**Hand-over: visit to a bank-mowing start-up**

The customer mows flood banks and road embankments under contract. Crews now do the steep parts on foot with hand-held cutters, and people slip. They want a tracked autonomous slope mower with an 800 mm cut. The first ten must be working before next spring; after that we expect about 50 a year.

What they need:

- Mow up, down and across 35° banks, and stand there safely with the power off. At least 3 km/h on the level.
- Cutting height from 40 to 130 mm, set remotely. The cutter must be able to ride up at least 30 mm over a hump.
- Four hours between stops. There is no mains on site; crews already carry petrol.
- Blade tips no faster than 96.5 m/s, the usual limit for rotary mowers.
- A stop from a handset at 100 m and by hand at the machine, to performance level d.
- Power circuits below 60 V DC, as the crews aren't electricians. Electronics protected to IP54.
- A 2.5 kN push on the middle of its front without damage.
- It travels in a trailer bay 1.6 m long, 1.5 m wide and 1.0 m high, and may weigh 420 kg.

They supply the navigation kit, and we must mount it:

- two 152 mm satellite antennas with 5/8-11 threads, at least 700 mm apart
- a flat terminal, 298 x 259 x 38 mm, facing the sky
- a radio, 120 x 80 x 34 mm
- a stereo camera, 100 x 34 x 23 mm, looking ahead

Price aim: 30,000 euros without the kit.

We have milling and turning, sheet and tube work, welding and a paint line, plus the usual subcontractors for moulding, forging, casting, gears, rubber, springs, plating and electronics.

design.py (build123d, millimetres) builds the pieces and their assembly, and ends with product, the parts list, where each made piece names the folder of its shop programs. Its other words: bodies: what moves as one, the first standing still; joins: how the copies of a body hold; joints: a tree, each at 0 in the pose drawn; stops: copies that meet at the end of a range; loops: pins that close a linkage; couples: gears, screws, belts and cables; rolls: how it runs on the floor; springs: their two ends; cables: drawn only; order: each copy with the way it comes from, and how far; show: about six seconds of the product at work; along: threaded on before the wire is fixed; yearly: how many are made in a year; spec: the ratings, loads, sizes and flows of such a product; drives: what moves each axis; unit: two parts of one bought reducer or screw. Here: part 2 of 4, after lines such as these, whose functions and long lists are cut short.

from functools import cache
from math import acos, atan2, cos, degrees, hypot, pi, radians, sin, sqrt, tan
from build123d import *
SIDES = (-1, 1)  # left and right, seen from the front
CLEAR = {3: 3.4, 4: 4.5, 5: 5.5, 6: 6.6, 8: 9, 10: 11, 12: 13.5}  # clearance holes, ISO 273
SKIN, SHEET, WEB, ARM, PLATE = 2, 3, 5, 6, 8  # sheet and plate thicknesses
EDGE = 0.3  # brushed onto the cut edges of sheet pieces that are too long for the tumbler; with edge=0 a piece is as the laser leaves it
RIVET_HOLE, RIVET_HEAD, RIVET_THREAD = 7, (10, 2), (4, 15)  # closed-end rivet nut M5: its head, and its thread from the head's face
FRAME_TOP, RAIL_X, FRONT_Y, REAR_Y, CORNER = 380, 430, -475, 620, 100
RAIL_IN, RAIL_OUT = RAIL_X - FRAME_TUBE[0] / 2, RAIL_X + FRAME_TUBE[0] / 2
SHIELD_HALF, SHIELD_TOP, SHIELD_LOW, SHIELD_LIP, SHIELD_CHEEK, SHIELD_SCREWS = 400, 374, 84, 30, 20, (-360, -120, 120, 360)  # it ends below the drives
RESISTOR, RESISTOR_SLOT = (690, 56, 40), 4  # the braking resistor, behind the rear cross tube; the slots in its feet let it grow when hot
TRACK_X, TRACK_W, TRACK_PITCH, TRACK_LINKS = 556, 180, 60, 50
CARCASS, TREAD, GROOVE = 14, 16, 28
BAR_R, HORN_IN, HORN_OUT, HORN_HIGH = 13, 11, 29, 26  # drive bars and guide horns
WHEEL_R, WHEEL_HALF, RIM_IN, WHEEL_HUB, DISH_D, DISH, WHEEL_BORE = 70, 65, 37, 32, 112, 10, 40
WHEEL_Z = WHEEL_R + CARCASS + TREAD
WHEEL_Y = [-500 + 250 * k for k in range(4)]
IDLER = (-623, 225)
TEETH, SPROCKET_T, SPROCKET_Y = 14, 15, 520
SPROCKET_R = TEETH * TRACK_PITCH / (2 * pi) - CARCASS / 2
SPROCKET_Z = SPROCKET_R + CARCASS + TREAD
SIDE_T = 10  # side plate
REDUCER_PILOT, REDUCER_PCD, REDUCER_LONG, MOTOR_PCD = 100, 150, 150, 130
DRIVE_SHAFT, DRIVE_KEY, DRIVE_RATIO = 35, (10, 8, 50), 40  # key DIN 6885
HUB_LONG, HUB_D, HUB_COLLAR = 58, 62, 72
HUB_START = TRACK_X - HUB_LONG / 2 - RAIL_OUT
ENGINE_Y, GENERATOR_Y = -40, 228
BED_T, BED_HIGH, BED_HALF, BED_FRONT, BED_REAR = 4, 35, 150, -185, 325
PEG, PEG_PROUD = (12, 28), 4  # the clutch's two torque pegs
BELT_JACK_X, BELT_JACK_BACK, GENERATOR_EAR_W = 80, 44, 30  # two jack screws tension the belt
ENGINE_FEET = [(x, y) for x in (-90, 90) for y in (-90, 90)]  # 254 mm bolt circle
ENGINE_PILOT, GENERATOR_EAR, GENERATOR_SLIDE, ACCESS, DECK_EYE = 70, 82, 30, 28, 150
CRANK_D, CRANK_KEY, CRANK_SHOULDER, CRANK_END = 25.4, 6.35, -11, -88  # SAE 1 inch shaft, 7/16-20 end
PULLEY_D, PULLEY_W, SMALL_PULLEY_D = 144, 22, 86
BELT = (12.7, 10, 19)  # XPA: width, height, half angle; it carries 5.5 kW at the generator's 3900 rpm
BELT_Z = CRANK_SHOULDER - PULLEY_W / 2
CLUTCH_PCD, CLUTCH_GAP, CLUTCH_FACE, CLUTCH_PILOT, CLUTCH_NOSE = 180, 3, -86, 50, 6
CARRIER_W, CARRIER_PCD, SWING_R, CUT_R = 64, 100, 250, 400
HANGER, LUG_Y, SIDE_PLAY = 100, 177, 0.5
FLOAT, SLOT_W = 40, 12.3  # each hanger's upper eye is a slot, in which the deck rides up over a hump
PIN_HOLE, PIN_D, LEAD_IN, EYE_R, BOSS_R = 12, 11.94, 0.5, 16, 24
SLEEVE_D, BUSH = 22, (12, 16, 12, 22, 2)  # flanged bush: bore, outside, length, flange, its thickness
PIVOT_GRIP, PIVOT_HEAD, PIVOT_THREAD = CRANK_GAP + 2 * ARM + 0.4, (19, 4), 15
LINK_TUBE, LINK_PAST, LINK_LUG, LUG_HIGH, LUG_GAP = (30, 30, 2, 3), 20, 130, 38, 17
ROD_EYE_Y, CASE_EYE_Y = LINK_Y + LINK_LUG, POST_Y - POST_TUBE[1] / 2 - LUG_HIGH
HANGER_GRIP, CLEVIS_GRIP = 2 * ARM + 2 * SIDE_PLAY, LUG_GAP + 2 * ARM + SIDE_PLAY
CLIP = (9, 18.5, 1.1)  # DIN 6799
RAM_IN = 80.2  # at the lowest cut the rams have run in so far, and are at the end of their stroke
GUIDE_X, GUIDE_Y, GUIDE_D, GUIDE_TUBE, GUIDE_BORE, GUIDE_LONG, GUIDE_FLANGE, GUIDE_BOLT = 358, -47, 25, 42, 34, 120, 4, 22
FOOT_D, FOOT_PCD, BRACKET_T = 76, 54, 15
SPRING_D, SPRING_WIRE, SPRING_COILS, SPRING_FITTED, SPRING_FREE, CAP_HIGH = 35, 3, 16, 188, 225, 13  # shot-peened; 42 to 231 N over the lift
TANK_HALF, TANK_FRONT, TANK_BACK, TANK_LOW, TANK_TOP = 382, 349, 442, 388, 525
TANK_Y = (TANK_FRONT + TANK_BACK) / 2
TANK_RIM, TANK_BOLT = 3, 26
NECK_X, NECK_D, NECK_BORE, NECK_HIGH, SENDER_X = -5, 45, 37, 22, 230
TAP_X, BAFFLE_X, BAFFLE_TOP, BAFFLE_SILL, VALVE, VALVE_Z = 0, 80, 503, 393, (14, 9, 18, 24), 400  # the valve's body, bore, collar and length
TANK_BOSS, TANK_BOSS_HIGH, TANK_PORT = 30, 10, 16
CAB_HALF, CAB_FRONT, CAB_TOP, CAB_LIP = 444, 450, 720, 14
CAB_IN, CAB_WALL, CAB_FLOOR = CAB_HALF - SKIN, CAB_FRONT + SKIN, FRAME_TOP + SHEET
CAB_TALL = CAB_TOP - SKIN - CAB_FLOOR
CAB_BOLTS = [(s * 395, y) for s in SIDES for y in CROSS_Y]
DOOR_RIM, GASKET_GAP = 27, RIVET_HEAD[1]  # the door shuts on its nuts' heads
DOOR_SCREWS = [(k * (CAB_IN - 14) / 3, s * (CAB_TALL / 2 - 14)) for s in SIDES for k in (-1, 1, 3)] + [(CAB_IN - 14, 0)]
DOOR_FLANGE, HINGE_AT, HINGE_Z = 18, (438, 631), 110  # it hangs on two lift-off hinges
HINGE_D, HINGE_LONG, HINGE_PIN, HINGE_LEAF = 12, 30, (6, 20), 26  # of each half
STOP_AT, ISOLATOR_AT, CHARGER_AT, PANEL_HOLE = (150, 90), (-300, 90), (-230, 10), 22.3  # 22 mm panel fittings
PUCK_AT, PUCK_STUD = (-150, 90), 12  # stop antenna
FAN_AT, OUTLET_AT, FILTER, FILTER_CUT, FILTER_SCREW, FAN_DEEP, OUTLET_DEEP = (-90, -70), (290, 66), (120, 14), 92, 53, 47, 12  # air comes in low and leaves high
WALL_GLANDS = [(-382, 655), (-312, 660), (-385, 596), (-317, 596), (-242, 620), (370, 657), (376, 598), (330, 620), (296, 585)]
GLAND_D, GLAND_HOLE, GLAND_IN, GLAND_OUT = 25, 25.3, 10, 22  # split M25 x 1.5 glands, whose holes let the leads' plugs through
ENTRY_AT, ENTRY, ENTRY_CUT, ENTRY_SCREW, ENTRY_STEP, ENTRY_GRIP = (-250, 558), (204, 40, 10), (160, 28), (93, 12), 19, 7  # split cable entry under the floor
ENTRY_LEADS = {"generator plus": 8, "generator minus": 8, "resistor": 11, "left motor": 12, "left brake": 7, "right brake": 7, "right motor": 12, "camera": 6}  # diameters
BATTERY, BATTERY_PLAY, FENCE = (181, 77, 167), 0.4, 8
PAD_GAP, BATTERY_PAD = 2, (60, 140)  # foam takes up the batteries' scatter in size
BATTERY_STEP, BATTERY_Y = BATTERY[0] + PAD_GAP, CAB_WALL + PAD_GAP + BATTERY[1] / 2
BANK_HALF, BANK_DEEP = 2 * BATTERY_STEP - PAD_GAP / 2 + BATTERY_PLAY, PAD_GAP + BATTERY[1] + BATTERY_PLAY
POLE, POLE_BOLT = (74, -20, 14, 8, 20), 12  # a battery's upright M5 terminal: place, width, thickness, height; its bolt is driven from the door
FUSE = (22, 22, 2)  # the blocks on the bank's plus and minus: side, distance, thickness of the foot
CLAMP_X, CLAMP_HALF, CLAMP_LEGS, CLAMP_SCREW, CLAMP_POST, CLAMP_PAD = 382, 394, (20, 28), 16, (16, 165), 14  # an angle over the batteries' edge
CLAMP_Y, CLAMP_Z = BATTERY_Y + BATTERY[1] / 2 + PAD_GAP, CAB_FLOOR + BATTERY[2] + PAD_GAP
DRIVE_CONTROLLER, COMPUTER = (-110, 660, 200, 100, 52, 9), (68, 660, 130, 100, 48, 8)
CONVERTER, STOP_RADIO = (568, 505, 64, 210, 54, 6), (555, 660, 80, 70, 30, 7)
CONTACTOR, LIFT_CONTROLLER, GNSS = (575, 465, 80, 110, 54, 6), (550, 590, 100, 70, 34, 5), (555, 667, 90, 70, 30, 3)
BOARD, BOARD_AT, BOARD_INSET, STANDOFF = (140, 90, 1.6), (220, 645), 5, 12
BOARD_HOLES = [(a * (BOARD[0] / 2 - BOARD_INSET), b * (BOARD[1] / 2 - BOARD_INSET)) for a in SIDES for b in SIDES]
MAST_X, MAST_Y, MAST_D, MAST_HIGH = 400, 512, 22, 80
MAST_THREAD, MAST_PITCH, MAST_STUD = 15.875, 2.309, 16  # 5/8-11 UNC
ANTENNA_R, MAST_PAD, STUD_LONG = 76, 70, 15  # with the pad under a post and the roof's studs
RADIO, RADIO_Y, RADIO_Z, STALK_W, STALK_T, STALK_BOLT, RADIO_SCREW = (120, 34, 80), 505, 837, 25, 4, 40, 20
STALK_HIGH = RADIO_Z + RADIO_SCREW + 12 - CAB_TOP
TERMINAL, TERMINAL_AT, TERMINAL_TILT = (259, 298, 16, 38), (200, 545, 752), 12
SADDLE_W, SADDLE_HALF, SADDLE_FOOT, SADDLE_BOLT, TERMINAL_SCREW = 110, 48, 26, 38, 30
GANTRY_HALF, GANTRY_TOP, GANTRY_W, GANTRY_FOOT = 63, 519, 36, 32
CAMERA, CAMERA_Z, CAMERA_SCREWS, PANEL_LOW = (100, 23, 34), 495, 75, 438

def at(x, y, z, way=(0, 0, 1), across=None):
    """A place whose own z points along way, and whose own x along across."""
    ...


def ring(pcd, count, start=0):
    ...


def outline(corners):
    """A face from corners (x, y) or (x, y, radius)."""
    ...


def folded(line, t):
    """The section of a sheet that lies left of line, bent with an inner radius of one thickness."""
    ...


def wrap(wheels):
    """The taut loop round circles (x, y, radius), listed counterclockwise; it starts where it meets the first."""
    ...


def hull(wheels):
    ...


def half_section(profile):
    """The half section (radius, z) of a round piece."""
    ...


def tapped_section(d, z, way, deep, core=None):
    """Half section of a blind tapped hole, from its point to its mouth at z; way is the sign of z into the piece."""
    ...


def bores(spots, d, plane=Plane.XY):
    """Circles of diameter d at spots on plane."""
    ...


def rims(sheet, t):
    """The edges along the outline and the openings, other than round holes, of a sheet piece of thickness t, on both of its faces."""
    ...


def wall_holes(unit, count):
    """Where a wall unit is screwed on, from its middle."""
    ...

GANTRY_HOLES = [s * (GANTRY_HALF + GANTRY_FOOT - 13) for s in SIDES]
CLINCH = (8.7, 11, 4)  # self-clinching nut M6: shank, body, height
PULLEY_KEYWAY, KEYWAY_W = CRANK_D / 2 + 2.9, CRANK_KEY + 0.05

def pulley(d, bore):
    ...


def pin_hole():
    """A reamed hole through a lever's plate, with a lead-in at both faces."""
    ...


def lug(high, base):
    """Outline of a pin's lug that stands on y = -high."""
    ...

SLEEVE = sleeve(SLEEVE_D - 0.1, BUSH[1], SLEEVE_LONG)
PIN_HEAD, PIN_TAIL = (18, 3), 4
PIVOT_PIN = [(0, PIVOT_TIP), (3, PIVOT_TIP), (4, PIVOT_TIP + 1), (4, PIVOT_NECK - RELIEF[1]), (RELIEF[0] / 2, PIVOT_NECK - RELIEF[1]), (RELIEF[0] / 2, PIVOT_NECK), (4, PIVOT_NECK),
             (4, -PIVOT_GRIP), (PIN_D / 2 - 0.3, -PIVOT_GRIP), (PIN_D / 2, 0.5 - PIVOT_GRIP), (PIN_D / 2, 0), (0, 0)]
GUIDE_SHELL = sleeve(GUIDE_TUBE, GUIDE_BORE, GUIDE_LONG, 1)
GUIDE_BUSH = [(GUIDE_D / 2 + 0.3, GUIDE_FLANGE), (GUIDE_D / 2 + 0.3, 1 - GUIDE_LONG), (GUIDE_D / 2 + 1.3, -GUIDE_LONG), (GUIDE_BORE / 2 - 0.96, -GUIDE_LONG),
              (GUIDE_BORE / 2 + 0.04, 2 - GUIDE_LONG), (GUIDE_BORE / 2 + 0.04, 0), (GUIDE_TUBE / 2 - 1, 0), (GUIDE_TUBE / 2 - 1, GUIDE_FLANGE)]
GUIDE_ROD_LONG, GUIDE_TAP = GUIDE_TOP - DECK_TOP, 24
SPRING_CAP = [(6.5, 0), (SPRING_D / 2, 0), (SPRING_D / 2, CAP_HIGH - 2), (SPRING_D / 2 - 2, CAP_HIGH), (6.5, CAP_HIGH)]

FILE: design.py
@cache
def make_actuator_lug():
    with BuildPart() as part:
        extrude(lug(LUG_HIGH, 40), ARM / 2, both=True)
        add(pin_hole(), mode=Mode.SUBTRACT)
    return part.part


@cache
def make_hanger():
    with BuildPart() as hanger:
        with BuildSketch():
            with Locations((HANGER / 2, 0)):
                SlotCenterToCenter(HANGER, 2 * EYE_R - 2)
            with Locations(((FLOAT + SLOT_W - PIN_HOLE) / 2, 0)):
                SlotCenterToCenter(FLOAT, SLOT_W, mode=Mode.SUBTRACT)
        extrude(amount=ARM / 2, both=True)
        with Locations((HANGER, 0)):
            add(pin_hole(), mode=Mode.SUBTRACT)
    return hanger.part


@cache
def make_pivot_sleeve():
    with BuildPart() as part:
        revolve(half_section(SLEEVE), Axis.Z)
    return part.part


@cache
def make_pivot_pin():
    with BuildPart() as pin:
        revolve(half_section(PIVOT_PIN), Axis.Z)
        with BuildSketch():
            RegularPolygon(PIVOT_HEAD[0] / 2, 6, major_radius=False)
        extrude(amount=PIVOT_HEAD[1])
    return pin.part


def clevis(grip):
    """Half section of a headed pin with a groove for its clip."""
    r, groove, end = PIN_D / 2, -grip - CLIP[2] - 0.05, -grip - PIN_TAIL
    return [(0, end), (r - 0.8, end), (r, end + 0.8), (r, groove), (CLIP[0] / 2, groove), (CLIP[0] / 2, -grip), (r, -grip), (r, 0), (PIN_HEAD[0] / 2, 0), (PIN_HEAD[0] / 2, PIN_HEAD[1]), (0, PIN_HEAD[1])]


@cache
def make_hanger_pin():
    with BuildPart() as pin:
        revolve(half_section(clevis(HANGER_GRIP)), Axis.Z)
    return pin.part


@cache
def make_actuator_pin():
    with BuildPart() as pin:
        revolve(half_section(clevis(CLEVIS_GRIP)), Axis.Z)
    return pin.part


@cache
def make_guide_bracket():
    reach = RAIL_X - GUIDE_X
    with BuildPart() as bracket:
        with BuildSketch():
            add(outline([(-32, -36, 16), (reach + 16, -36, 6), (reach + 16, 36, 6), (-32, 36, 16)]))
            Circle(GUIDE_TUBE / 2 + 0.15, mode=Mode.SUBTRACT)
            with Locations((reach, -GUIDE_BOLT), (reach, GUIDE_BOLT)):
                Circle(CLEAR[8] / 2, mode=Mode.SUBTRACT)
        extrude(amount=BRACKET_T)
    return bracket.part


@cache
def make_guide_tube():
    with BuildPart() as tube:
        revolve(half_section(GUIDE_SHELL), Axis.Z)
    return tube.part


@cache
def make_guide_bush():
    with BuildPart() as bush:
        revolve(half_section(GUIDE_BUSH), Axis.Z)
    return bush.part


@cache
def make_guide_rod():
    r = GUIDE_D / 2
    with BuildPart() as rod:
        revolve(half_section([(0, 0), *tapped_section(12, GUIDE_ROD_LONG, -1, GUIDE_TAP), (r - 1, GUIDE_ROD_LONG), (r, GUIDE_ROD_LONG - 1), (r, 0)]), Axis.Z)
    return rod.part


@cache
def make_rod_foot():
    with BuildPart() as foot:
        with BuildSketch():
            Circle(FOOT_D / 2)
            Circle(GUIDE_D / 2 + 0.15, mode=Mode.SUBTRACT)
            with Locations(*ring(FOOT_PCD, 4, 45)):
                Circle(CLEAR[8] / 2, mode=Mode.SUBTRACT)
        extrude(amount=ARM)
    return foot.part


@cache
def make_float_spring():
    with BuildPart() as spring:
        extrude(bores([(0, 0)], SPRING_D), SPRING_FITTED)
        Hole(SPRING_D / 2 - SPRING_WIRE)
    return spring.part


@cache
def make_spring_cap():
    with BuildPart() as cap:
        revolve(half_section(SPRING_CAP), Axis.Z)
    return cap.part


# ---------------------------------------------------------------- Fuel tank

NECK = [(NECK_BORE / 2, -SKIN), (NECK_D / 2 - 2, -SKIN), (NECK_D / 2 - 2, 0), (NECK_D / 2, 0), (NECK_D / 2, NECK_HIGH - 1.5), (NECK_D / 2 - 1.5, NECK_HIGH), (NECK_BORE / 2, NECK_HIGH)]
NECK_THREAD = 10  # M45 x 2
BOSS = [(TANK_PORT / 2, -SKIN), (TANK_BOSS / 2 - 2, -SKIN), (TANK_BOSS / 2 - 2, 0), (TANK_BOSS / 2, 0), (TANK_BOSS / 2, TANK_BOSS_HIGH), (TANK_PORT / 2, TANK_BOSS_HIGH)]  # M16 x 1.5


@cache
def make_tank_shell():
    with BuildPart() as shell:
        extrude(Plane.YZ * folded([(TANK_BACK, TANK_TOP), (TANK_FRONT, TANK_TOP), (TANK_FRONT, TANK_LOW), (TANK_BACK, TANK_LOW)], SKIN), TANK_HALF, both=True)
        top, low = Plane.XY.offset(TANK_TOP), Plane.XY.offset(TANK_LOW)
        extrude(bores([(NECK_X, TANK_Y)], NECK_D - 3.7, top), -SKIN, mode=Mode.SUBTRACT)
        extrude(bores([(SENDER_X, TANK_Y)], TANK_BOSS - 3.7, top), -SKIN, mode=Mode.SUBTRACT)
        extrude(bores([(TAP_X, TANK_Y)], TANK_BOSS - 3.7, low), SKIN, mode=Mode.SUBTRACT)
    return shell.part


@cache
def make_tank_back():
    with BuildPart() as back:
        with BuildSketch():
            Rectangle(2 * TANK_HALF, TANK_TOP - TANK_LOW)
            with Locations(*[(s * BAFFLE_X, (BAFFLE_TOP + BAFFLE_SILL - TANK_TOP - TANK_LOW) / 2) for s in SIDES]):
                Rectangle(SKIN + 0.3, BAFFLE_TOP - BAFFLE_SILL + 0.3, mode=Mode.SUBTRACT)
        extrude(amount=SKIN)
    return back.part


@cache
def make_tank_baffle():
    """Its tongue is welded shut in the back's slot from outside; in filling, fuel spills over its top."""
    front, low, tongue = TANK_FRONT + SKIN, TANK_LOW + SKIN, TANK_BACK + SKIN
    with BuildPart() as baffle:
        with BuildSketch():
            add(outline([(front, low, SKIN), (TANK_BACK, low), (TANK_BACK, BAFFLE_SILL), (tongue, BAFFLE_SILL), (tongue, BAFFLE_TOP), (front, BAFFLE_TOP)]))
            with Locations((TANK_Y, VALVE_Z)):
                Circle(VALVE[0] / 2 + 0.1, mode=Mode.SUBTRACT)
        extrude(amount=SKIN / 2, both=True)
    return baffle.part


@cache
def make_tank_end():
    with BuildPart() as end:
        section = folded([(0, TANK_TOP + TANK_RIM - FRAME_TOP), (0, 0), (RAIL_OUT - TANK_HALF - 4, 0)], SHEET)
        extrude(Plane.XZ * section, (TANK_BACK - TANK_FRONT) / 2 + TANK_RIM, both=True)
        fillet(end.edges().filter_by(Axis.X).group_by(Axis.Z)[-1], 5)
        extrude(bores([(RAIL_X - TANK_HALF, s * TANK_BOLT) for s in SIDES], CLEAR[8]), SHEET, mode=Mode.SUBTRACT)
    return end.part


@cache
def make_filler_neck():
    with BuildPart() as neck:
        revolve(half_section(NECK), Axis.Z)
    return neck.part


@cache
def make_tank_boss():
    with BuildPart() as boss:
        revolve(half_section(BOSS), Axis.Z)
    return boss.part


# ---------------------------------------------------------------- Cabinet and what stands on it

FRONT_SCREWS = [(u[0] + a, u[1] + b) for u in (DRIVE_CONTROLLER, COMPUTER) for a, b in wall_holes(u, 4)]
SIDE_UNITS = {-1: (CONVERTER, STOP_RADIO), 1: (CONTACTOR, LIFT_CONTROLLER, GNSS)}
SIDE_SCREWS = {s: [(u[0] - s * a, u[1] + b) for u in SIDE_UNITS[s] for a, b in wall_holes(u, 2)] for s in SIDES}
STANDOFFS = [(BOARD_AT[0] + a, BOARD_AT[1] + b) for a, b in BOARD_HOLES]
ENTRY_HOLES = [(a * ENTRY_SCREW[0], b * ENTRY_SCREW[1]) for a in SIDES for b in SIDES]
ENTRY_WAYS = {name: (k - (len(ENTRY_LEADS) - 1) / 2) * ENTRY_STEP for k, name in enumerate(ENTRY_LEADS)}
FILTER_HOLES = [(a * FILTER_SCREW, b * FILTER_SCREW) for a in SIDES for b in SIDES]
FILTER_SCREWS = [(u + x, v + y) for u, v in (FAN_AT, OUTLET_AT) for x, y in FILTER_HOLES]
STALK_HOLES = [(s * STALK_BOLT, RADIO_Y) for s in SIDES]
SADDLE_HOLES = [(a * SADDLE_BOLT, b * (SADDLE_HALF + SADDLE_FOOT - 9)) for a in SIDES for b in SIDES]
STUD_HOLES = STALK_HOLES + [(TERMINAL_AT[0] + x, TERMINAL_AT[1] + y) for x, y in SADDLE_HOLES]
TERMINAL_HOLES = [(a * TERMINAL_SCREW, b * TERMINAL_SCREW * 0.8) for a in SIDES for b in SIDES]
SADDLE_HIGH = TERMINAL_AT[2] - CAB_TOP
MAST_TAP = 22
MAST = [*tapped_section(10, 0, 1, MAST_TAP), (MAST_D / 2, 0), (MAST_D / 2, MAST_HIGH), (6.2, MAST_HIGH), (6.2, MAST_HIGH + 4), (MAST_THREAD / 2, MAST_HIGH + 4),
        (MAST_THREAD / 2, MAST_HIGH + MAST_STUD - 1.5), (MAST_THREAD / 2 - 1.5, MAST_HIGH + MAST_STUD), (0, MAST_HIGH + MAST_STUD)]


@cache
def make_cabinet_shell(edge=EDGE):
    with BuildPart() as shell:
        plan = folded([(-CAB_HALF, REAR_Y), (-CAB_HALF, CAB_FRONT), (CAB_HALF, CAB_FRONT), (CAB_HALF, REAR_Y)], SKIN)
        extrude(Pos(0, 0, FRAME_TOP) * plan, CAB_TOP - SKIN - FRAME_TOP)
        front = Plane.XZ.offset(-CAB_FRONT)
        for spots, d in ((WALL_GLANDS, GLAND_HOLE), (FRONT_SCREWS, CLEAR[4]), (STANDOFFS, 4.2)):
            extrude(bores(spots, d, front), -SKIN, mode=Mode.SUBTRACT)
        for s in SIDES:
            extrude(bores(SIDE_SCREWS[s], CLEAR[4], Plane.YZ.offset(s * CAB_HALF)), -s * SKIN, mode=Mode.SUBTRACT)
        if edge:
            chamfer(rims(shell, SKIN), edge)
    return shell.part


@cache
def make_cabinet_roof(edge=EDGE):
    lip = CAB_FRONT - 2 * SKIN
    with BuildPart() as roof:
        extrude(Plane.YZ * folded([(REAR_Y, 0), (lip, 0), (lip, -CAB_LIP)], SKIN), CAB_HALF, both=True)
        extrude(bores([(s * MAST_X, MAST_Y) for s in SIDES], CLEAR[10]), -SKIN, mode=Mode.SUBTRACT)
        extrude(bores(STUD_HOLES, 5), -SKIN, mode=Mode.SUBTRACT)
        if edge:
            chamfer(rims(roof, SKIN), edge)
    return roof.part


@cache
def make_cabinet_floor():
    with BuildPart() as floor:
        with BuildSketch():
            add(outline([(-CAB_IN, CAB_WALL, 3), (CAB_IN, CAB_WALL, 3), (CAB_IN, REAR_Y), (-CAB_IN, REAR_Y)]))
            with Locations(*CAB_BOLTS):
                Circle(CLEAR[8] / 2, mode=Mode.SUBTRACT)
            with Locations(ENTRY_AT):
                RectangleRounded(*ENTRY_CUT, 4, mode=Mode.SUBTRACT)
                with Locations(*ENTRY_HOLES):
                    Circle(CLINCH[0] / 2, mode=Mode.SUBTRACT)
        extrude(amount=SHEET)
    return floor.part


@cache
def make_door_frame():
    with BuildPart() as frame:
        with BuildSketch():
            Rectangle(2 * CAB_IN, CAB_TALL)
            RectangleRounded(2 * (CAB_IN - DOOR_RIM), CAB_TALL - 2 * DOOR_RIM, 12, mode=Mode.SUBTRACT)
            with Locations(*DOOR_SCREWS):
                Circle(RIVET_HOLE / 2, mode=Mode.SUBTRACT)
        extrude(amount=SHEET)
    return frame.part


@cache
def make_door_gasket():
    """Like the pads, it is drawn at its free thickness; the door squeezes it by a third."""
    with BuildPart() as gasket:
        with BuildSketch():
            RectangleRounded(2 * CAB_IN - 4, CAB_TALL - 4, 6)
            RectangleRounded(2 * (CAB_IN - DOOR_RIM), CAB_TALL - 2 * DOOR_RIM, 12, mode=Mode.SUBTRACT)
            with Locations(*DOOR_SCREWS):
                Circle(RIVET_HEAD[0] / 2 + 0.25, mode=Mode.SUBTRACT)
        extrude(amount=SHEET)
    return gasket.part


@cache
def make_cabinet_door(edge=EDGE):
    """Its two flanges keep it flat on the gasket between the screws."""
    half = CAB_TALL / 2 - 1
    with BuildPart() as door:
        extrude(Plane.YZ * folded([(-half, DOOR_FLANGE), (-half, 0), (half, 0), (half, DOOR_FLANGE)], SKIN), CAB_IN, both=True)
        fillet(door.edges().filter_by(Axis.Y).group_by(Axis.Z)[-1], 6)
        with BuildSketch():
            for spots, d in ((DOOR_SCREWS, CLEAR[6]), ([STOP_AT, ISOLATOR_AT, CHARGER_AT], PANEL_HOLE), ([PUCK_AT], PUCK_STUD + 0.3), (FILTER_SCREWS, CLEAR[4])):
                with Locations(*spots):
                    Circle(d / 2)
            with Locations(FAN_AT, OUTLET_AT):
                RectangleRounded(FILTER_CUT, FILTER_CUT, 4)
        extrude(amount=SKIN, mode=Mode.SUBTRACT)
        if edge:
            chamfer(rims(door, SKIN), edge)
    return door.part


@cache
def make_battery_clamp(edge=EDGE):
    """It is pressed down on its pads, and its screws are tightened in their slots."""
    with BuildPart() as bar:
        extrude(Plane.YZ * folded([(-CLAMP_LEGS[0], 0), (0, 0), (0, -CLAMP_LEGS[1])], SKIN), CLAMP_HALF, both=True)
        with BuildSketch(Plane.XZ):
            with Locations(*[(s * CLAMP_X, -CLAMP_SCREW) for s in SIDES]):
                SlotCenterToCenter(4, CLEAR[6], rotation=90)
        extrude(amount=-SKIN, mode=Mode.SUBTRACT)
        if edge:
            chamfer(rims(bar, SKIN), edge)
    return bar.part


@cache
def make_clamp_post():
    side, high = CLAMP_POST
    with BuildPart() as post:
        Box(side, side, high, align=(Align.CENTER, Align.CENTER, Align.MIN))
        extrude(bores([(0, CLAMP_Z - CLAMP_SCREW - CAB_FLOOR)], 6, Plane.XZ), side, both=True, mode=Mode.SUBTRACT)
    return post.part


@cache
def make_clamp_pad():
    with BuildPart() as pad:
        with BuildSketch():
            Rectangle(2 * BANK_HALF - 10, CLAMP_PAD)
        extrude(amount=SHEET)
    return pad.part


@cache
def make_battery_pad():
    with BuildPart() as pad:
        with BuildSketch():
            Rectangle(*BATTERY_PAD)
        extrude(amount=SHEET)
    return pad.part


@cache
def make_battery_rail():
    with BuildPart() as rail:
        Box(2 * (BANK_HALF + FENCE), FENCE, FENCE)
    return rail.part


@cache
def make_battery_stop():
    with BuildPart() as stop:
        Box(BANK_DEEP, FENCE, FENCE)
    return stop.part


@cache
def make_interface_board():
    with BuildPart() as board:
        with BuildSketch():
            RectangleRounded(*BOARD[:2], 3)
            with Locations(*BOARD_HOLES):
                Circle(3.2 / 2, mode=Mode.SUBTRACT)
        extrude(amount=BOARD[2])
    return board.part


@cache
def make_antenna_post():
    with BuildPart() as post:
        revolve(half_section(MAST), Axis.Z)
    return post.part


@cache
def make_post_pad():
    with BuildPart() as pad:
        with BuildSketch():
            Circle(MAST_PAD / 2)
            Circle(CLEAR[10] / 2, mode=Mode.SUBTRACT)
        extrude(amount=ARM)
    return pad.part


@cache
def make_radio_stalk():
    half, high = RADIO[0] / 2 + STALK_T, RADIO_Z - CAB_TOP
    with BuildPart() as stalk:
        extrude(Plane.XZ * folded([(-half, STALK_HIGH), (-half, 0), (half, 0), (half, STALK_HIGH)], STALK_T), STALK_W / 2, both=True)
        extrude(bores([(x, 0) for x, y in STALK_HOLES], CLEAR[5]), STALK_T, mode=Mode.SUBTRACT)
        extrude(bores([(0, high + s * RADIO_SCREW) for s in SIDES], CLEAR[4], Plane.YZ), half, both=True, mode=Mode.SUBTRACT)
    return stalk.part


@cache
def make_terminal_saddle():
    rise, toe = SADDLE_HALF * tan(radians(TERMINAL_TILT)), SADDLE_HALF + SADDLE_FOOT
    with BuildPart() as saddle:
        line = [(toe, SKIN), (SADDLE_HALF, SKIN), (SADDLE_HALF, SADDLE_HIGH + rise), (-SADDLE_HALF, SADDLE_HIGH - rise), (-SADDLE_HALF, SKIN), (-toe, SKIN)]
        extrude(Plane.YZ * folded(line, SKIN), SADDLE_W / 2, both=True)
        extrude(bores(SADDLE_HOLES, CLEAR[5]), SKIN, mode=Mode.SUBTRACT)
        extrude(bores(TERMINAL_HOLES, CLEAR[4], Plane(Pos(0, 0, SADDLE_HIGH) * Rot(TERMINAL_TILT, 0, 0))), -SKIN, mode=Mode.SUBTRACT)
    return saddle.part


@cache
def make_camera_gantry():
    toe, high = GANTRY_HALF + GANTRY_FOOT, GANTRY_TOP - FRAME_TOP
    with BuildPart() as gantry:
        line = [(toe, SHEET), (GANTRY_HALF, SHEET), (GANTRY_HALF, high), (-GANTRY_HALF, high), (-GANTRY_HALF, SHEET), (-toe, SHEET)]
        extrude(Plane.XZ * folded(line, SHEET), GANTRY_W / 2, both=True)
        extrude(bores([(x, 0) for x in GANTRY_HOLES], CLEAR[8]), SHEET, mode=Mode.SUBTRACT)
    return gantry.part


@cache
def make_camera_panel():
    half, top = GANTRY_HALF - SHEET, GANTRY_TOP - SHEET - CAMERA_Z
    with BuildPart() as panel:
        with BuildSketch():
            add(outline([(-half, PANEL_LOW - CAMERA_Z), (half, PANEL_LOW - CAMERA_Z), (half, top, 4), (-half, top, 4)]))
            with Locations((-CAMERA_SCREWS / 2, 0), (CAMERA_SCREWS / 2, 0)):
                Circle(CLEAR[4] / 2, mode=Mode.SUBTRACT)
            Circle(8, mode=Mode.SUBTRACT)
        extrude(amount=SKIN)
    return panel.part


# ---------------------------------------------------------------- Standard parts

BASE = (Align.CENTER, Align.CENTER, Align.MIN)
HANGING = (Align.CENTER, Align.CENTER, Align.MAX)
HEXAGON = {5: (8, 3.5, 4.7, 6.2), 6: (10, 4, 5.2, 7), 8: (13, 5.3, 6.8, 9.2), 10: (16, 6.4, 8.4, 11.4), 12: (18, 7.5, 10.8, 14.4), 11.11: (16, 7)}  # flats, head, nut, lock nut
WASHER = {8: (8.4, 16, 1.6), 10: (10.5, 20, 2), 12: (13, 24, 2.5)}


def hexagon(flats, z=0):
    with BuildSketch(Plane.XY.offset(z)) as section:
        RegularPolygon(flats / 2, 6, major_radius=False)
    return section.sketch


@cache
def make_bolt(d, length):
    flats, high = HEXAGON[d][:2]
    with BuildPart() as bolt:
        extrude(hexagon(flats), high)
        revolve(half_section([(0, 0), (flats * 0.6, 0), (flats * 0.6, high - flats * 0.08), (flats / 2, high), (0, high)]), Axis.Z, mode=Mode.INTERSECT)
        Cylinder(d / 2, length, align=HANGING)
    return bolt.part


@cache
def make_nut(d, locking=True):
    flats, _, high, whole = HEXAGON[d]
    with BuildPart() as nut:
        extrude(hexagon(flats), high)
        if locking:
            revolve(half_section([(0, high), (flats * 0.47, high), (flats * 0.4, whole), (0, whole)]), Axis.Z)
        Hole(d / 2)
    return nut.part


@cache
def make_thin_nut(d, flats, high):
    with BuildPart() as nut:
        extrude(hexagon(flats), high)
        Hole(d / 2)
    return nut.part


@cache
def make_washer(d):
    bore, outside, t = WASHER[d]
    with BuildPart() as washer:
        Cylinder(outside / 2, t, align=BASE)
        Hole(bore / 2)
    return washer.part


@cache
def make_button_screw(d, length):
    r, high = 0.95 * d, 0.55 * d
    with BuildPart() as screw:
        revolve(half_section([(0, -length), (d / 2, -length), (d / 2, 0), (r, 0), (r, 0.15 * high), (0.72 * r, 0.72 * high, d / 2), (0.4 * r, high), (0, high)]), Axis.Z)
        extrude(hexagon(0.6 * d, high), -0.3 * d, mode=Mode.SUBTRACT)
    return screw.part


@cache
def make_clinch_nut():
    shank, body, high = CLINCH
    with BuildPart() as nut:
        revolve(half_section([(3, -0.9), (shank / 2, -0.9), (shank / 2, 0), (body / 2, 0), (body / 2, high), (3, high)]), Axis.Z)
    return nut.part


@cache
def make_rivet_nut(spacer):
    """With a spacer head, or set flush; z is 0 on its face. The bulge that setting raises behind the wall is left off"""
    body, (start, end) = RIVET_HOLE / 2 + 0.02, RIVET_THREAD
    with BuildPart() as nut:
        Cylinder(body, end + 3, align=HANGING)
        chamfer(nut.edges().sort_by(Axis.Z)[0], 0.5)
        if spacer:
            Cylinder(RIVET_HEAD[0] / 2, RIVET_HEAD[1], align=HANGING)
        revolve(half_section([(0, 0), (2.7, 0), (2.7, -start), (2.5, -start), (2.5, -end), (0, -end)]), Axis.Z, mode=Mode.SUBTRACT)
    return nut.part


@cache
def make_standoff():
    with BuildPart() as standoff:
        revolve(half_section([(0, 0), (2.12, 0), (2.12, STANDOFF), (1.5, STANDOFF), (1.5, 4), (0, 4)]), Axis.Z)
    return standoff.part


@cache
def make_ring(bore, outside, length):
    """A bearing ring, a spacer or a bonded seal. Balls, shields and rubber lips are left off"""
    with BuildPart() as part:
        revolve(half_section([(bore / 2, 0), (outside / 2, 0), (outside / 2, length), (bore / 2, length)]), Axis.Z)
    return part.part


@cache
def make_stud():
    with BuildPart() as stud:
        Cylinder(5 / 2, STUD_LONG, align=BASE)
    return stud.part


@cache
def make_clip():
    groove, outside, t = CLIP
    with BuildPart() as clip:
        with BuildSketch():
            Circle(outside / 2)
            Circle(groove / 2, mode=Mode.SUBTRACT)
            Rectangle(outside, groove * 0.85, align=(Align.MIN, Align.CENTER), mode=Mode.SUBTRACT)
        extrude(amount=t)
    return clip.part


@cache
def make_pivot_bush():
    bore, outside, length, flange, t = BUSH
    with BuildPart() as bush:
        revolve(half_section([(bore / 2, -length), (outside / 2 - 0.5, -length), (outside / 2 + 0.02, 0.5 - length), (outside / 2 + 0.02, 0), (flange / 2, 0), (flange / 2, t), (bore / 2, t)]), Axis.Z)
    return bush.part


@cache
def make_key(w, h, length):
    """A parallel key with round ends; it lies along z, with its height along x."""
    with BuildPart() as key:
        with BuildSketch(Plane.YZ):
            SlotOverall(length, w, rotation=90)
        extrude(amount=h)
    return key.part


@cache
def make_tube_plug(size):
    w, h, wall, r = size
    with BuildPart() as plug:
        with BuildSketch():
            RectangleRounded(w, h, r)
        extrude(amount=3)
        with BuildSketch():
            RectangleRounded(w - 2 * wall + 0.04, h - 2 * wall + 0.04, r - wall)
            Rectangle(w - 2 * wall - 4, h - 2 * wall - 4, mode=Mode.SUBTRACT)
        extrude(amount=-6)
    return plug.part


@cache
def make_grommet(size):
    """Without a bore it is a blanking plug."""
    bore, hole, outside = (d / 2 for d in size[:3])
    lip = size[3]
    with BuildPart() as grommet:
        revolve(half_section([(bore, -lip), (outside, -lip), (outside, 0), (hole + 0.04, 0), (hole + 0.04, BED_T), (hole - 0.6, BED_T + lip), (bore, BED_T + lip)]), Axis.Z)
    return grommet.part


@cache
def make_gland():
    """Two halves close round the lead and its slit insert, which is left off"""
    r = GLAND_D / 2
    with BuildPart() as gland:
        revolve(half_section([(0, -GLAND_IN), (r, -GLAND_IN), (r, 0), (14, 0), (14, GLAND_OUT - 5, 3), (9, GLAND_OUT), (0, GLAND_OUT)]), Axis.Z)
        extrude(hexagon(30), 6)
        Hole(5)
    return gland.part


@cache
def make_cable_entry():
    with BuildPart() as entry:
        with BuildSketch():
            RectangleRounded(*ENTRY[:2], 4)
            with Locations(*ENTRY_HOLES):
                Circle(CLEAR[6] / 2, mode=Mode.SUBTRACT)
        extrude(amount=ENTRY[2])
        with BuildSketch():
            RectangleRounded(ENTRY_CUT[0] + 4, ENTRY[1], 4)
        extrude(amount=ENTRY[2] + ENTRY_GRIP)
        for name, x in ENTRY_WAYS.items():
            with Locations((x, 0)):
                Hole(ENTRY_LEADS[name] / 2 + 0.1)
    return entry.part


@cache
def make_hinge_pin():
    """The half on the cabinet's side wall."""
    r, wall = HINGE_D / 2, CAB_HALF - HINGE_AT[0]
    with BuildPart() as half:
        with BuildSketch():
            Circle(r)
            add(outline([(wall, -HINGE_LEAF), (wall + SHEET, -HINGE_LEAF), (wall + SHEET, r - 2, 3), (0, r - 2), (0, 2 - r), (wall, 2 - r)]))
        extrude(amount=-HINGE_LONG)
        Cylinder(HINGE_PIN[0] / 2, HINGE_PIN[1], align=BASE)
        chamfer(half.edges().sort_by(Axis.Z)[-1], 1)
    return half.part


@cache
def make_hinge_socket():
    """The half on the door."""
    face = REAR_Y + GASKET_GAP + SKIN - HINGE_AT[1]
    with BuildPart() as half:
        with BuildSketch():
            Circle(HINGE_D / 2)
            add(outline([(-HINGE_LEAF, face), (0, face), (0, face + SHEET), (-HINGE_LEAF, face + SHEET)]))
        extrude(amount=HINGE_LONG)
        Cylinder(HINGE_PIN[0] / 2 + 0.1, HINGE_PIN[1] + 2, align=BASE, mode=Mode.SUBTRACT)
    return half.part


# ---------------------------------------------------------------- Bought units: tracks and drives

DRIVE_KEY_AT = HUB_START + HUB_LONG / 2 - 1
SHAFT_END = HUB_START + HUB_LONG - 2
MOTOR_FLANGE, MOTOR_SHAFT, MOTOR_KEY = 12, 19, (6, 6, 28)
BRAKE_BOX, BRAKE_TOP, BRAKE_LEVER = 202, 65, 110


def track_loop(out):
    """Sprocket, idler and first road wheel, grown by out."""
    return [(SPROCKET_Y, SPROCKET_Z, SPROCKET_R + out), (*IDLER, WHEEL_R + out), (WHEEL_Y[0], WHEEL_Z, WHEEL_R + out)]


def track_stations(shift):
    """A place on the cords at each link: x across the track, y along it, z outward."""
    edges, places = wrap(track_loop(CARCASS / 2)), []
    step = sum(e.length for e in edges) / TRACK_LINKS
    for k in range(TRACK_LINKS):
        run, n = (k + shift) * step, 0
        while run > edges[n].length:
            run, n = run - edges[n].length, n + 1
        p, way = edges[n].position_at(run / edges[n].length), edges[n].tangent_at(run / edges[n].length)
        places.append(at(0, p.X, p.Y, (0, way.Y, -way.X), (1, 0, 0)))
    return places


@cache
def make_tread_lug(s):
    inner, outer, low, high = GROOVE / 2, TRACK_W / 2 - 1, CARCASS / 2 - 4, CARCASS / 2 + TREAD
    with BuildPart() as block:
        foot = outline([(s * inner, -22), (s * outer, -25), (s * outer, 25), (s * inner, 22)])
        crown = outline([(s * (inner + 4), -15), (s * (outer - 11), -19), (s * (outer - 11), 19), (s * (inner + 4), 15)])
        loft([Pos(0, 0, low) * foot, Pos(0, 0, high) * crown], ruled=True)
    return block.part


@cache
def make_track_core():
    inside = -CARCASS / 2
    with BuildPart() as core:
        for s in SIDES:
            horn = outline([(-15, inside + 3), (-6, inside - HORN_HIGH), (6, inside - HORN_HIGH), (15, inside + 3)])
            extrude(Pos(s * HORN_IN) * (Plane.YZ * horn), HORN_OUT - HORN_IN, dir=(s, 0, 0))
        extrude(bores([(0, inside)], 2 * BAR_R - 0.2, Plane.YZ), HORN_IN + 1, both=True)
    return core.part


@cache
def make_track():
    with BuildPart() as track:
        with BuildSketch(Plane.YZ):
            add(hull(track_loop(CARCASS)))
            add(hull(track_loop(0)), mode=Mode.SUBTRACT)
        extrude(amount=TRACK_W / 2, both=True)
        add([p * make_tread_lug(-1) for p in track_stations(0)] + [p * make_tread_lug(1) for p in track_stations(0.5)] + [p * make_track_core() for p in track_stations(0)])
    return track.part


@cache
def make_reducer_housing():
    with BuildPart() as housing:
        revolve(half_section([(16, -REDUCER_LONG), (60, -REDUCER_LONG), (60, -95), (63, -95), (63, -40), (60, -40), (60, 0), (REDUCER_PILOT / 2, 0), (REDUCER_PILOT / 2, SIDE_T),
                       (42, SIDE_T + 8), (42, HUB_START - 8), (38, HUB_START - 4), (22.55, HUB_START - 4), (22.55, -105), (16, -105)]), Axis.Z)
        for z, size in ((-20, 132), (-REDUCER_LONG, 116)):
            with BuildSketch(Plane.XY.offset(z)):
                RectangleRounded(size, size, 12)
                Circle(50, mode=Mode.SUBTRACT)
            extrude(amount=20)
        extrude(bores(ring(REDUCER_PCD, 4, 45), 10), -20, mode=Mode.SUBTRACT)
        extrude(bores(ring(MOTOR_PCD, 4, 45), 8, Plane.XY.offset(-REDUCER_LONG)), 20, mode=Mode.SUBTRACT)
        extrude(bores([(0, 0)], 95, Plane.XY.offset(-REDUCER_LONG)), 4, mode=Mode.SUBTRACT)
    return housing.part


@cache
def make_reducer_output():
    with BuildPart() as shaft:
        revolve(half_section([(0, -89.5), (22.5, -89.5), (22.5, HUB_START), (DRIVE_SHAFT / 2 - 0.01, HUB_START), (DRIVE_SHAFT / 2 - 0.01, SHAFT_END - 1), (DRIVE_SHAFT / 2 - 1, SHAFT_END),
                       (6, SHAFT_END), (6, SHAFT_END - 30), (0, SHAFT_END - 30)]), Axis.Z)
        add(Pos(DRIVE_SHAFT / 2 - 5, 0, DRIVE_KEY_AT) * make_key(*DRIVE_KEY), mode=Mode.SUBTRACT)
    return shaft.part


@cache
def make_reducer_input():
    with BuildPart() as sun:
        revolve(half_section([(MOTOR_SHAFT / 2, 6 - REDUCER_LONG), (15.95, 6 - REDUCER_LONG), (15.95, -104.5), (22.5, -104.5), (22.5, -90), (0, -90), (0, 42 - REDUCER_LONG), (MOTOR_SHAFT / 2, 42 - REDUCER_LONG)]), Axis.Z)
        with Locations((0, 0, -REDUCER_LONG)):
            Box(MOTOR_SHAFT / 2 + 2.8, MOTOR_KEY[0], 42, align=(Align.MIN, Align.CENTER, Align.MIN), mode=Mode.SUBTRACT)
    return sun.part


@cache
def make_drive_motor():
    with BuildPart() as motor:
        with BuildSketch():
            RectangleRounded(112, 112, 10)
            with Locations(*ring(MOTOR_PCD, 4, 45)):
                Circle(CLEAR[8] / 2, mode=Mode.SUBTRACT)
        extrude(amount=-MOTOR_FLANGE)
        Cylinder(47.45, 3, align=BASE)
        with BuildSketch(Plane.XY.offset(-MOTOR_FLANGE)):
            Circle(46)
            with PolarLocations(48, 24):
                Rectangle(10, 4)
        extrude(amount=-160)
        with Locations((0, 0, 3)):
            Cylinder(MOTOR_SHAFT / 2 + 0.05, 160, align=HANGING, mode=Mode.SUBTRACT)
    return motor.part

@cache
def make_motor_brake():
    """End cover over brake and encoder, with the sockets of the leads and the brake's hand release, which points backward."""
    with BuildPart() as cover:
        revolve(half_section([(0, -MOTOR_FLANGE - 160), (53, -MOTOR_FLANGE - 160), (53, -240, 10), (0, -240)]), Axis.Z)
        with Locations((0, 0, -BRAKE_BOX)):
            Box(36, 2 * BRAKE_TOP, 44)
        extrude(bores([(0, -BRAKE_BOX)], 8, Plane.YZ), BRAKE_LEVER)
        extrude(bores([(0, -BRAKE_BOX)], 16, Plane.YZ.offset(BRAKE_LEVER)), -20)
    return cover.part


@cache
def make_motor_shaft():
    with BuildPart() as shaft:
        with Locations((0, 0, 40)):
            Cylinder(MOTOR_SHAFT / 2, 196, align=HANGING)
        add(Pos(MOTOR_SHAFT / 2 - 3.5, 0, 23) * make_key(*MOTOR_KEY))
    return shaft.part


# ---------------------------------------------------------------- Bought units: engine, generator, clutch, actuators

# The engine is drawn by its outside; its small levers, springs and screws are left off
COWL_LOW, COWL_TOP, SCREEN_R, SCREEN_HIGH = 176, 262, 108, 28
HEAD_Y, HEAD_X = -292, 50
CRANK_KEY_LONG, CRANK_KEY_AT = 62, -45
CLEANER_X, CLEANER_LOW, CLEANER_SEAM = 176, 136, 168
DIPSTICK = Pos(164, 66, 200) * Rot(0, 22, 0)


@cache
def make_engine_block():
    with BuildPart() as block:
        with BuildSketch():
            RectangleRounded(226, 226, 26)
        extrude(amount=24)
        Cylinder(118, COWL_LOW, align=BASE)
        Cylinder(ENGINE_PILOT / 2, 9, align=HANGING)
        with Locations((15, HEAD_Y + 110, 100)):
            Box(96, 220, 100)
        with Locations(*[(15, y, 104) for y in range(HEAD_Y + 36, -127, 16)]):
            Box(132, 5, 132)
        with Locations((HEAD_X - 10, HEAD_Y + 12, 106)):
            Box(150, 24, 132)
        with Locations((CLEANER_X - 60, -266, 100)):  # inlet and carburettor
            Cylinder(16, 130, rotation=(0, 90, 0))
        with Locations((CLEANER_X, -266, 50)):
            Cylinder(24, CLEANER_LOW - 50, align=BASE)
        with Locations((-70, -250, 100)):  # exhaust stub
            Cylinder(16, 80, rotation=(0, 90, 0))
        with Locations((210, -20, 105)):  # throttle servo and its bracket
            Box(190, 30, 4)
        with Locations((255, -20, 92)):
            Box(100, 24, 24)
        with Locations(DIPSTICK):  # oil filler
            Cylinder(12, 190, align=HANGING)
            Cylinder(15, 44, align=BASE)
        with Locations((0, 0, -9)):
            Cylinder(17.55, 100, align=BASE, mode=Mode.SUBTRACT)
        extrude(bores(ENGINE_FEET, 10), 24, mode=Mode.SUBTRACT)
    return block.part


def cowl_plan(z, r, nose, half, corner):
    return Pos(0, 0, z) * hull([(0, 0, r), (corner - half, nose + corner, corner), (half - corner, nose + corner, corner)])


@cache
def make_engine_cowl():
    with BuildPart() as cowl:
        loft([cowl_plan(*row) for row in ((COWL_LOW, 150, -325, 122, 34), (205, 150, -322, 121, 36), (228, 147, -309, 117, 40), (243, 139, -284, 108, 42), (250, 126, -250, 94, 42))])
        loft([cowl_plan(*row) for row in ((COWL_LOW + 4, 128, -331, 92, 22), (212, 128, -328, 91, 22), (236, 127, -313, 89, 22), (253, 124, -277, 85, 22), (COWL_TOP, 119, -204, 80, 22))])
    return cowl.part


@cache
def make_engine_screen():
    top = COWL_TOP + SCREEN_HIGH
    with BuildPart() as screen:
        revolve(half_section([(0, COWL_TOP), (SCREEN_R + 7, COWL_TOP), (SCREEN_R + 5, COWL_TOP + 4), (SCREEN_R - 9, COWL_TOP + 4), (SCREEN_R - 9, top - 5), (SCREEN_R + 0.5, top - 5), (SCREEN_R - 2, top),
                       *[p for r in range(96, 20, -12) for p in ((r + 3, top), (r + 3, top - 6), (r - 4, top - 6), (r - 4, top))], (0, top)]), Axis.Z)
        with BuildSketch(Plane.XY.offset(COWL_TOP + 3)):
            with PolarLocations(SCREEN_R - 5, 48):
                Rectangle(10, 5)
        extrude(amount=SCREEN_HIGH - 7)
        with BuildSketch(Plane.XY.offset(top - 7)):
            with PolarLocations(60, 8, 22.5):
                Rectangle(84, 4)
        extrude(amount=8)
    return screen.part


@cache
def make_air_cleaner():
    def plan(z, inset, front):
        return Pos(0, 0, z) * outline([(131 + inset, front, 24), (234 - inset, front, 34), (245 - inset, -95 - inset, 30), (153 + inset, -95 - inset, 20)])

    with BuildPart() as box:
        loft([plan(CLEANER_LOW, 6, -338), plan(CLEANER_SEAM, 0, -345)], ruled=True)
        extrude(plan(CLEANER_SEAM, -2, -347), 4)
        lid = loft([plan(CLEANER_SEAM + 4, 0, -345), plan(196, 1, -338), plan(214, 5, -305), plan(226, 12, -240)])
        panel = extrude(Pos(0, 0, 200) * outline([(160, -318, 6), (208, -318, 6), (214, -225, 6), (164, -225, 6)]), 30, mode=Mode.PRIVATE)
        add(panel - Pos(0, 0, -2) * lid, mode=Mode.SUBTRACT)  # the sunken panel in the lid
        add(make_engine_cowl(), mode=Mode.SUBTRACT)
    return box.part


@cache
def make_valve_cover():
    with BuildPart() as cover:
        with BuildSketch(Plane.XZ.offset(-HEAD_Y)):
            with Locations((HEAD_X, 104)):
                RectangleRounded(124, 104, 14)
        extrude(amount=6)
        with BuildSketch(Plane.XZ.offset(6 - HEAD_Y)):
            with Locations((HEAD_X, 104)):
                RectangleRounded(108, 90, 14)
        extrude(amount=34, taper=5)
        fillet(cover.faces().sort_by(Axis.Y)[0].edges(), 6)
        with BuildSketch(Plane.XZ.offset(40 - HEAD_Y)):  # the beads pressed into its face
            with Locations((HEAD_X, 104)):
                Rectangle(6, 100)
                with Locations((0, 22)):
                    Rectangle(120, 5)
        extrude(amount=-3, mode=Mode.SUBTRACT)
        for x, z in ((-56, -22), (-56, 22), (56, -22), (56, 22)):  # its screws
            extrude(Pos(HEAD_X + x, 0, 104 + z) * (Plane.XZ * hexagon(10, 6 - HEAD_Y)), 5)
    return cover.part


@cache
def make_muffler():
    with BuildPart() as muffler:
        with Locations((-165, -250, 105)):
            Box(110, 170, 110)
        fillet(muffler.edges(), 22)
        for y in range(-310, -189, 20):  # heat guard
            with BuildSketch(Plane.XZ.offset(-y)):
                with Locations((-172, 105)):
                    RectangleRounded(108, 122, 26)
            extrude(amount=2, both=True)
        extrude(bores([(x, 166) for x in (-194, -172, -150)], 4, Plane.XZ.offset(250)), 64, both=True)
    return muffler.part


@cache
def make_oil_cap():
    with BuildPart() as cap:
        with Locations(DIPSTICK * Pos(0, 0, 44)):
            Cylinder(24, 20, align=BASE)
        fillet(cap.edges().filter_by(GeomType.CIRCLE), 4)
        with BuildLine() as keeper:
            FilletPolyline((172, 66, 258), (148, 66, 284), (116, 66, 258), radius=6)
        sweep(Plane(keeper.line @ 0, z_dir=keeper.line % 0) * bores([(0, 0)], 4), keeper.line)
    return cap.part


@cache
def make_crankshaft():
    with BuildPart() as shaft:
        revolve(half_section([(0, 90), (17.5, 90), (17.5, CRANK_SHOULDER), (CRANK_D / 2 - 0.01, CRANK_SHOULDER), (CRANK_D / 2 - 0.01, CRANK_END + 1), (CRANK_D / 2 - 1, CRANK_END),
                       (11.11 / 2, CRANK_END), (11.11 / 2, CRANK_END + 34), (0, CRANK_END + 34)]), Axis.Z)
        add(Pos(PULLEY_KEYWAY - CRANK_KEY - 0.2, 0, CRANK_KEY_AT) * make_key(CRANK_KEY, CRANK_KEY, CRANK_KEY_LONG), mode=Mode.SUBTRACT)
    return shaft.part


@cache
def make_clutch_field():
    """It rides on the rotor's bearing; two pegs, loose in its flange, keep it from turning."""
    under = -BED_HIGH - SHEET - CLUTCH_GAP
    with BuildPart() as field:
        revolve(half_section([(30.05, under), (100, under), (100, under - 4), (74, under - 4), (74, -68), (30.05, -68)]), Axis.Z)
        with Locations(*ring(CLUTCH_PCD, 2, 90)):
            Hole(CLEAR[PEG[0]] / 2)
    return field.part


@cache
def make_clutch_rotor():
    top, nose = CRANK_SHOULDER - PULLEY_W, CLUTCH_FACE - CLUTCH_NOSE
    with BuildPart() as rotor:
        revolve(half_section([(CRANK_D / 2, top), (30, top), (30, -68.5), (70, -68.5), (70, CLUTCH_FACE), (CLUTCH_PILOT / 2, CLUTCH_FACE), (CLUTCH_PILOT / 2, nose), (CRANK_D / 2, nose)]), Axis.Z)
        Box(PULLEY_KEYWAY, CRANK_KEY, 200, align=(Align.MIN, Align.CENTER, Align.CENTER), mode=Mode.SUBTRACT)
        extrude(bores(ring(CARRIER_PCD, 4, 45), 10, Plane.XY.offset(CLUTCH_FACE)), 15, mode=Mode.SUBTRACT)
    return rotor.part


@cache
def make_generator():
    with BuildPart() as case:
        with BuildSketch():
            SlotCenterToCenter(2 * GENERATOR_EAR, GENERATOR_EAR_W)
            Circle(66)
        extrude(amount=22)
        with BuildSketch(Plane.XY.offset(22)):
            Circle(60)
            with PolarLocations(61, 20):
                Rectangle(10, 6)
        extrude(amount=76)
        revolve(half_section([(0, 98), (66, 98), (66, 134, 12), (0, 134)]), Axis.Z)
        with Locations((-30, 0, 134)):
            Box(30, 50, 12, align=BASE)
        Cylinder(8.55, 110, align=BASE, mode=Mode.SUBTRACT)
        extrude(bores([(s * GENERATOR_EAR, 0) for s in SIDES], 10), 22, mode=Mode.SUBTRACT)
    return case.part


@cache
def make_generator_rotor():
    with BuildPart() as rotor:
        revolve(Pos(0, 0, BELT_Z) * half_section(pulley(SMALL_PULLEY_D, 16)), Axis.Z)
        with Locations((0, 0, BELT_Z - PULLEY_W / 2)):
            Cylinder(8.5, 142, align=BASE)
    return rotor.part


@cache
def make_belt():
    w, h, angle = BELT
    foot = w / 2 - h * tan(radians(angle))
    plan = lambda z, inset: Pos(0, 0, z) * hull([(0, 0, PULLEY_D / 2 - inset), (0, GENERATOR_Y - ENGINE_Y, SMALL_PULLEY_D / 2 - inset)])
    with BuildPart() as belt:
        extrude(plan(-w / 2, 0), w)
        loft([plan(-w / 2, 0.3), plan(-foot + 0.02, h), plan(foot - 0.02, h), plan(w / 2, 0.3)], ruled=True, mode=Mode.SUBTRACT)
    return belt.part


ACTUATOR_LONG, GEARBOX_END, TUBE_END, RAM_D = CASE_EYE_Y - ROD_EYE_Y, 95, 245, 25
MOTOR_AT, MOTOR_END = 54, 112


@cache
def make_actuator_gearbox():
    """Its z runs forward from the rear eye; the motor points along x."""
    with BuildPart() as case:
        with Locations((0, 0, 20)):
            Box(50, 54, GEARBOX_END - 20, align=BASE)
        fillet(case.edges(), 6)
        with BuildSketch(Plane.YZ):
            with Locations((0, 6)):
                SlotOverall(38, 26, rotation=90)
            Circle(PIN_HOLE / 2, mode=Mode.SUBTRACT)
        extrude(amount=LUG_GAP / 2 - SIDE_PLAY, both=True)
        extrude(bores([(0, MOTOR_AT)], 50, Plane.YZ.offset(20)), MOTOR_END - 20)
        fillet(case.faces().sort_by(Axis.X)[-1].edges(), 4)
    return case.part


@cache
def make_actuator_tube():
    with BuildPart() as tube:
        revolve(half_section([(RAM_D / 2 + 0.05, GEARBOX_END), (19, GEARBOX_END), (19, TUBE_END - 10), (RAM_D / 2 + 0.05, TUBE_END - 10)]), Axis.Z)
    return tube.part


@cache
def make_actuator_wiper():
    with BuildPart() as wiper:
        revolve(half_section([(RAM_D / 2 + 0.05, TUBE_END - 10), (19.5, TUBE_END - 10), (19.5, TUBE_END, 3), (RAM_D / 2 + 0.05, TUBE_END)]), Axis.Z)
    return wiper.part


@cache
def make_actuator_ram():
    """Its z runs backward from its eye."""
    with BuildPart() as ram:
        with Locations((0, 0, 21)):
            Cylinder(RAM_D / 2, ACTUATOR_LONG - GEARBOX_END - RAM_IN - 21, align=BASE)
        with BuildSketch(Plane.YZ):
            with Locations((0, 8)):
                SlotOverall(40, 24, rotation=90)
            Circle(PIN_HOLE / 2, mode=Mode.SUBTRACT)
        extrude(amount=LUG_GAP / 2 - SIDE_PLAY, both=True)
    return ram.part


# ---------------------------------------------------------------- Bought units: tank fittings, electrics, sensors


@cache
def make_fuel_cap():
    with BuildPart() as cap:
        revolve(half_section([(NECK_D / 2, -NECK_THREAD), (29, -NECK_THREAD), (31, -2), (29, 3), (10, 7, 30), (0, 7), (0, 0), (NECK_D / 2, 0)]), Axis.Z)
    return cap.part


@cache
def make_level_sender():
    with BuildPart() as sender:
        revolve(half_section([(0, -125), (6, -125), (6, -10), (TANK_PORT / 2, -10), (TANK_PORT / 2, 0), (33, 0), (33, 4), (12, 4), (12, 22, 2), (0, 22)]), Axis.Z)
    return sender.part


@cache
def make_fuel_tap():
    with BuildPart() as tap:
        Cylinder(TANK_PORT / 2, 10, align=HANGING)
        extrude(hexagon(22), 28)
        with Locations((0, 0, 20)):
            Cylinder(4, 30, rotation=(90, 0, 0), align=BASE)
    return tap.part


@cache
def make_sump_valve():
    """Fuel passes along z; the ball is left off"""
    body, bore, collar = (d / 2 for d in VALVE[:3])
    with BuildPart() as valve:
        revolve(half_section([(bore, SKIN - VALVE[3]), (body, SKIN - VALVE[3]), (body, 0), (collar, 0), (collar, SKIN), (bore, SKIN)]), Axis.Z)
    return valve.part


POLES = [(s * POLE[0], POLE[1]) for s in SIDES]
POLE_FACE, POLE_Z, LINK_PITCH = POLE[1] + POLE[3] / 2, BATTERY[2] + POLE_BOLT, BATTERY_STEP - 2 * POLE[0]


@cache
def make_battery():
    with BuildPart() as battery:
        Box(*BATTERY, align=BASE)
        fillet(battery.edges().filter_by(Axis.Z), 4)
        with Locations(*[(*p, BATTERY[2]) for p in POLES]):
            Box(*POLE[2:], align=BASE)
        extrude(bores([(x, POLE_Z) for x, _ in POLES], 5, Plane.XZ.offset(-POLE_FACE)), POLE[3], mode=Mode.SUBTRACT)
    return battery.part


@cache
def make_battery_link():
    with BuildPart() as link:
        with BuildSketch():
            SlotCenterToCenter(LINK_PITCH, POLE[2])
            with GridLocations(LINK_PITCH, 0, 2, 1):
                SlotCenterToCenter(2, CLEAR[5], mode=Mode.SUBTRACT)
        extrude(amount=FUSE[2])
    return link.part


@cache
def make_pole_block():
    """The fuse on the bank's plus, and the terminal block on its minus."""
    side, away, t = FUSE
    with BuildPart() as fuse:
        with BuildSketch():
            with Locations((0, away / 2)):
                SlotCenterToCenter(away, POLE[2], rotation=90)
            Circle(CLEAR[5] / 2, mode=Mode.SUBTRACT)
        extrude(amount=t)
        with Locations((0, away, t)):
            Box(side, side, side, align=BASE)
    return fuse.part


def sockets(unit):
    """Where a wall unit's keyed sockets end, from the middle of its back."""
    _, _, w, h, d, count = unit
    row = min(count, (w - 16) // 16)
    return [((k % row - (row - 1) / 2) * (w - 16) / row, h / 2 - 12 - 20 * (k // row), d) for k in range(count)]


@cache
def make_wall_unit(unit, screws):
    """A cased unit with tapped holes in its back, cooling ribs, and its sockets along the top."""
    _, _, w, h, d, count = unit
    with BuildPart() as case:
        Box(w, h, d - 8, align=BASE)
        fillet(case.edges().filter_by(Axis.Z), 4)
        with Locations((0, -h / 4, d - 8)):
            with GridLocations(12, 0, int(w // 12) - 1, 1):
                Box(3, h / 3, 6, align=BASE)
        with Locations(*sockets(unit)):
            Box(12, 14, 8, align=HANGING)
        extrude(bores(wall_holes(unit, screws), 4), 10, mode=Mode.SUBTRACT)
    return case.part


@cache
def make_stop_button():
    with BuildPart() as button:
        revolve(half_section([(0, -48), (10.5, -48), (10.5, -14), (11, -14), (11, 0), (15, 0), (15, 10), (10, 10), (10, 18), (20, 18), (20, 26, 3), (10, 31, 15), (0, 31)]), Axis.Z)
    return button.part


@cache
def make_isolator():
    with BuildPart() as switch:
        revolve(half_section([(0, -50), (10.5, -50), (10.5, -14), (11, -14), (11, 0), (26, 0), (26, 10, 3), (0, 10)]), Axis.Z)
        with Locations((0, 0, 10)):
            Box(10, 46, 18, align=BASE)
    return switch.part


@cache
def make_filter(deep):
    """A louvred grille with its duct through the door; the mat and the fan's wheel are left off"""
    side, t = FILTER
    with BuildPart() as grille:
        with BuildSketch():
            RectangleRounded(side, side, 6)
        extrude(amount=t)
        with BuildSketch():
            RectangleRounded(FILTER_CUT - 1, FILTER_CUT - 1, 4)
        extrude(amount=-deep)
        extrude(bores([(0, 0)], FILTER_CUT - 6, Plane.XY.offset(t - 4)), 4 - t - deep, mode=Mode.SUBTRACT)
        with BuildSketch(Plane.XY.offset(t)):
            with GridLocations(0, 10, 1, 9):
                Rectangle(FILTER_CUT, 6)
        extrude(amount=-5, mode=Mode.SUBTRACT)
        extrude(bores(FILTER_HOLES, 4), 10, mode=Mode.SUBTRACT)
    return grille.part


@cache
def make_charging_socket():
    with BuildPart() as socket:
        revolve(half_section([(0, -30), (10.5, -30), (10.5, -14), (11, -14), (11, 0), (15, 0), (15, 4), (13, 4), (13, 18, 3), (0, 18)]), Axis.Z)
    return socket.part


@cache
def make_braking_resistor():
    with BuildPart() as resistor:
        Box(*RESISTOR, align=BASE)
        fillet(resistor.edges().filter_by(Axis.X).group_by(Axis.Z)[-1], 4)
        with BuildSketch():
            RectangleRounded(2 * SHIELD_SCREWS[-1] + 24, RESISTOR[1] - 16, 4)
            with GridLocations(2 * SHIELD_SCREWS[-1], 0, 2, 1):
                SlotCenterToCenter(RESISTOR_SLOT, CLEAR[5], mode=Mode.SUBTRACT)
        extrude(amount=SKIN)
        with BuildSketch(Plane.XY.offset(RESISTOR[2])):  # the guard's slots
            with GridLocations(110, 12, 6, 4):
                Rectangle(100, 6)
        extrude(amount=-6, mode=Mode.SUBTRACT)
    return resistor.part


@cache
def make_stop_antenna():
    with BuildPart() as puck:
        revolve(half_section([(0, -12), (PUCK_STUD / 2, -12), (PUCK_STUD / 2, 0), (23, 0), (23, 16, 8), (0, 16)]), Axis.Z)
    return puck.part


ANTENNA_RIM, ANTENNA_SOCKET = 38, 42


@cache
def make_antenna_base():
    with BuildPart() as base:
        revolve(half_section([(MAST_THREAD / 2, 0), (20, 0), (28, 18, 22), (ANTENNA_R - 6, ANTENNA_RIM - 6, 8), (ANTENNA_R, ANTENNA_RIM), (0, ANTENNA_RIM), (0, MAST_STUD + 2), (MAST_THREAD / 2, MAST_STUD + 2)]), Axis.Z)
        with Locations((ANTENNA_SOCKET, 0, 0)):  # TNC socket
            Cylinder(7, 28, align=BASE)
    return base.part


@cache
def make_antenna_dome():
    with BuildPart() as dome:
        with BuildSketch(Plane.XZ):
            with BuildLine():
                Polyline((0, ANTENNA_RIM + 27), (0, ANTENNA_RIM), (ANTENNA_R, ANTENNA_RIM))
                Spline((ANTENNA_R, ANTENNA_RIM), (ANTENNA_R - 7, ANTENNA_RIM + 9), (40, ANTENNA_RIM + 22), (0, ANTENNA_RIM + 27), tangents=((-0.2, 1), (-1, 0)))
            make_face()
        revolve(axis=Axis.Z)
    return dome.part


@cache
def make_radio():
    with BuildPart() as radio:
        Box(*RADIO)
        fillet(radio.edges().filter_by(Axis.X), 3)
        with Locations((-8, 0, -RADIO[2] / 2)):
            Cylinder(14, 6, align=HANGING)
            Cylinder(9, 20, align=HANGING)
        for s in SIDES:
            extrude(bores([(0, k * RADIO_SCREW) for k in SIDES], 4, Plane.YZ.offset(s * RADIO[0] / 2)), -s * 10, mode=Mode.SUBTRACT)
    return radio.part
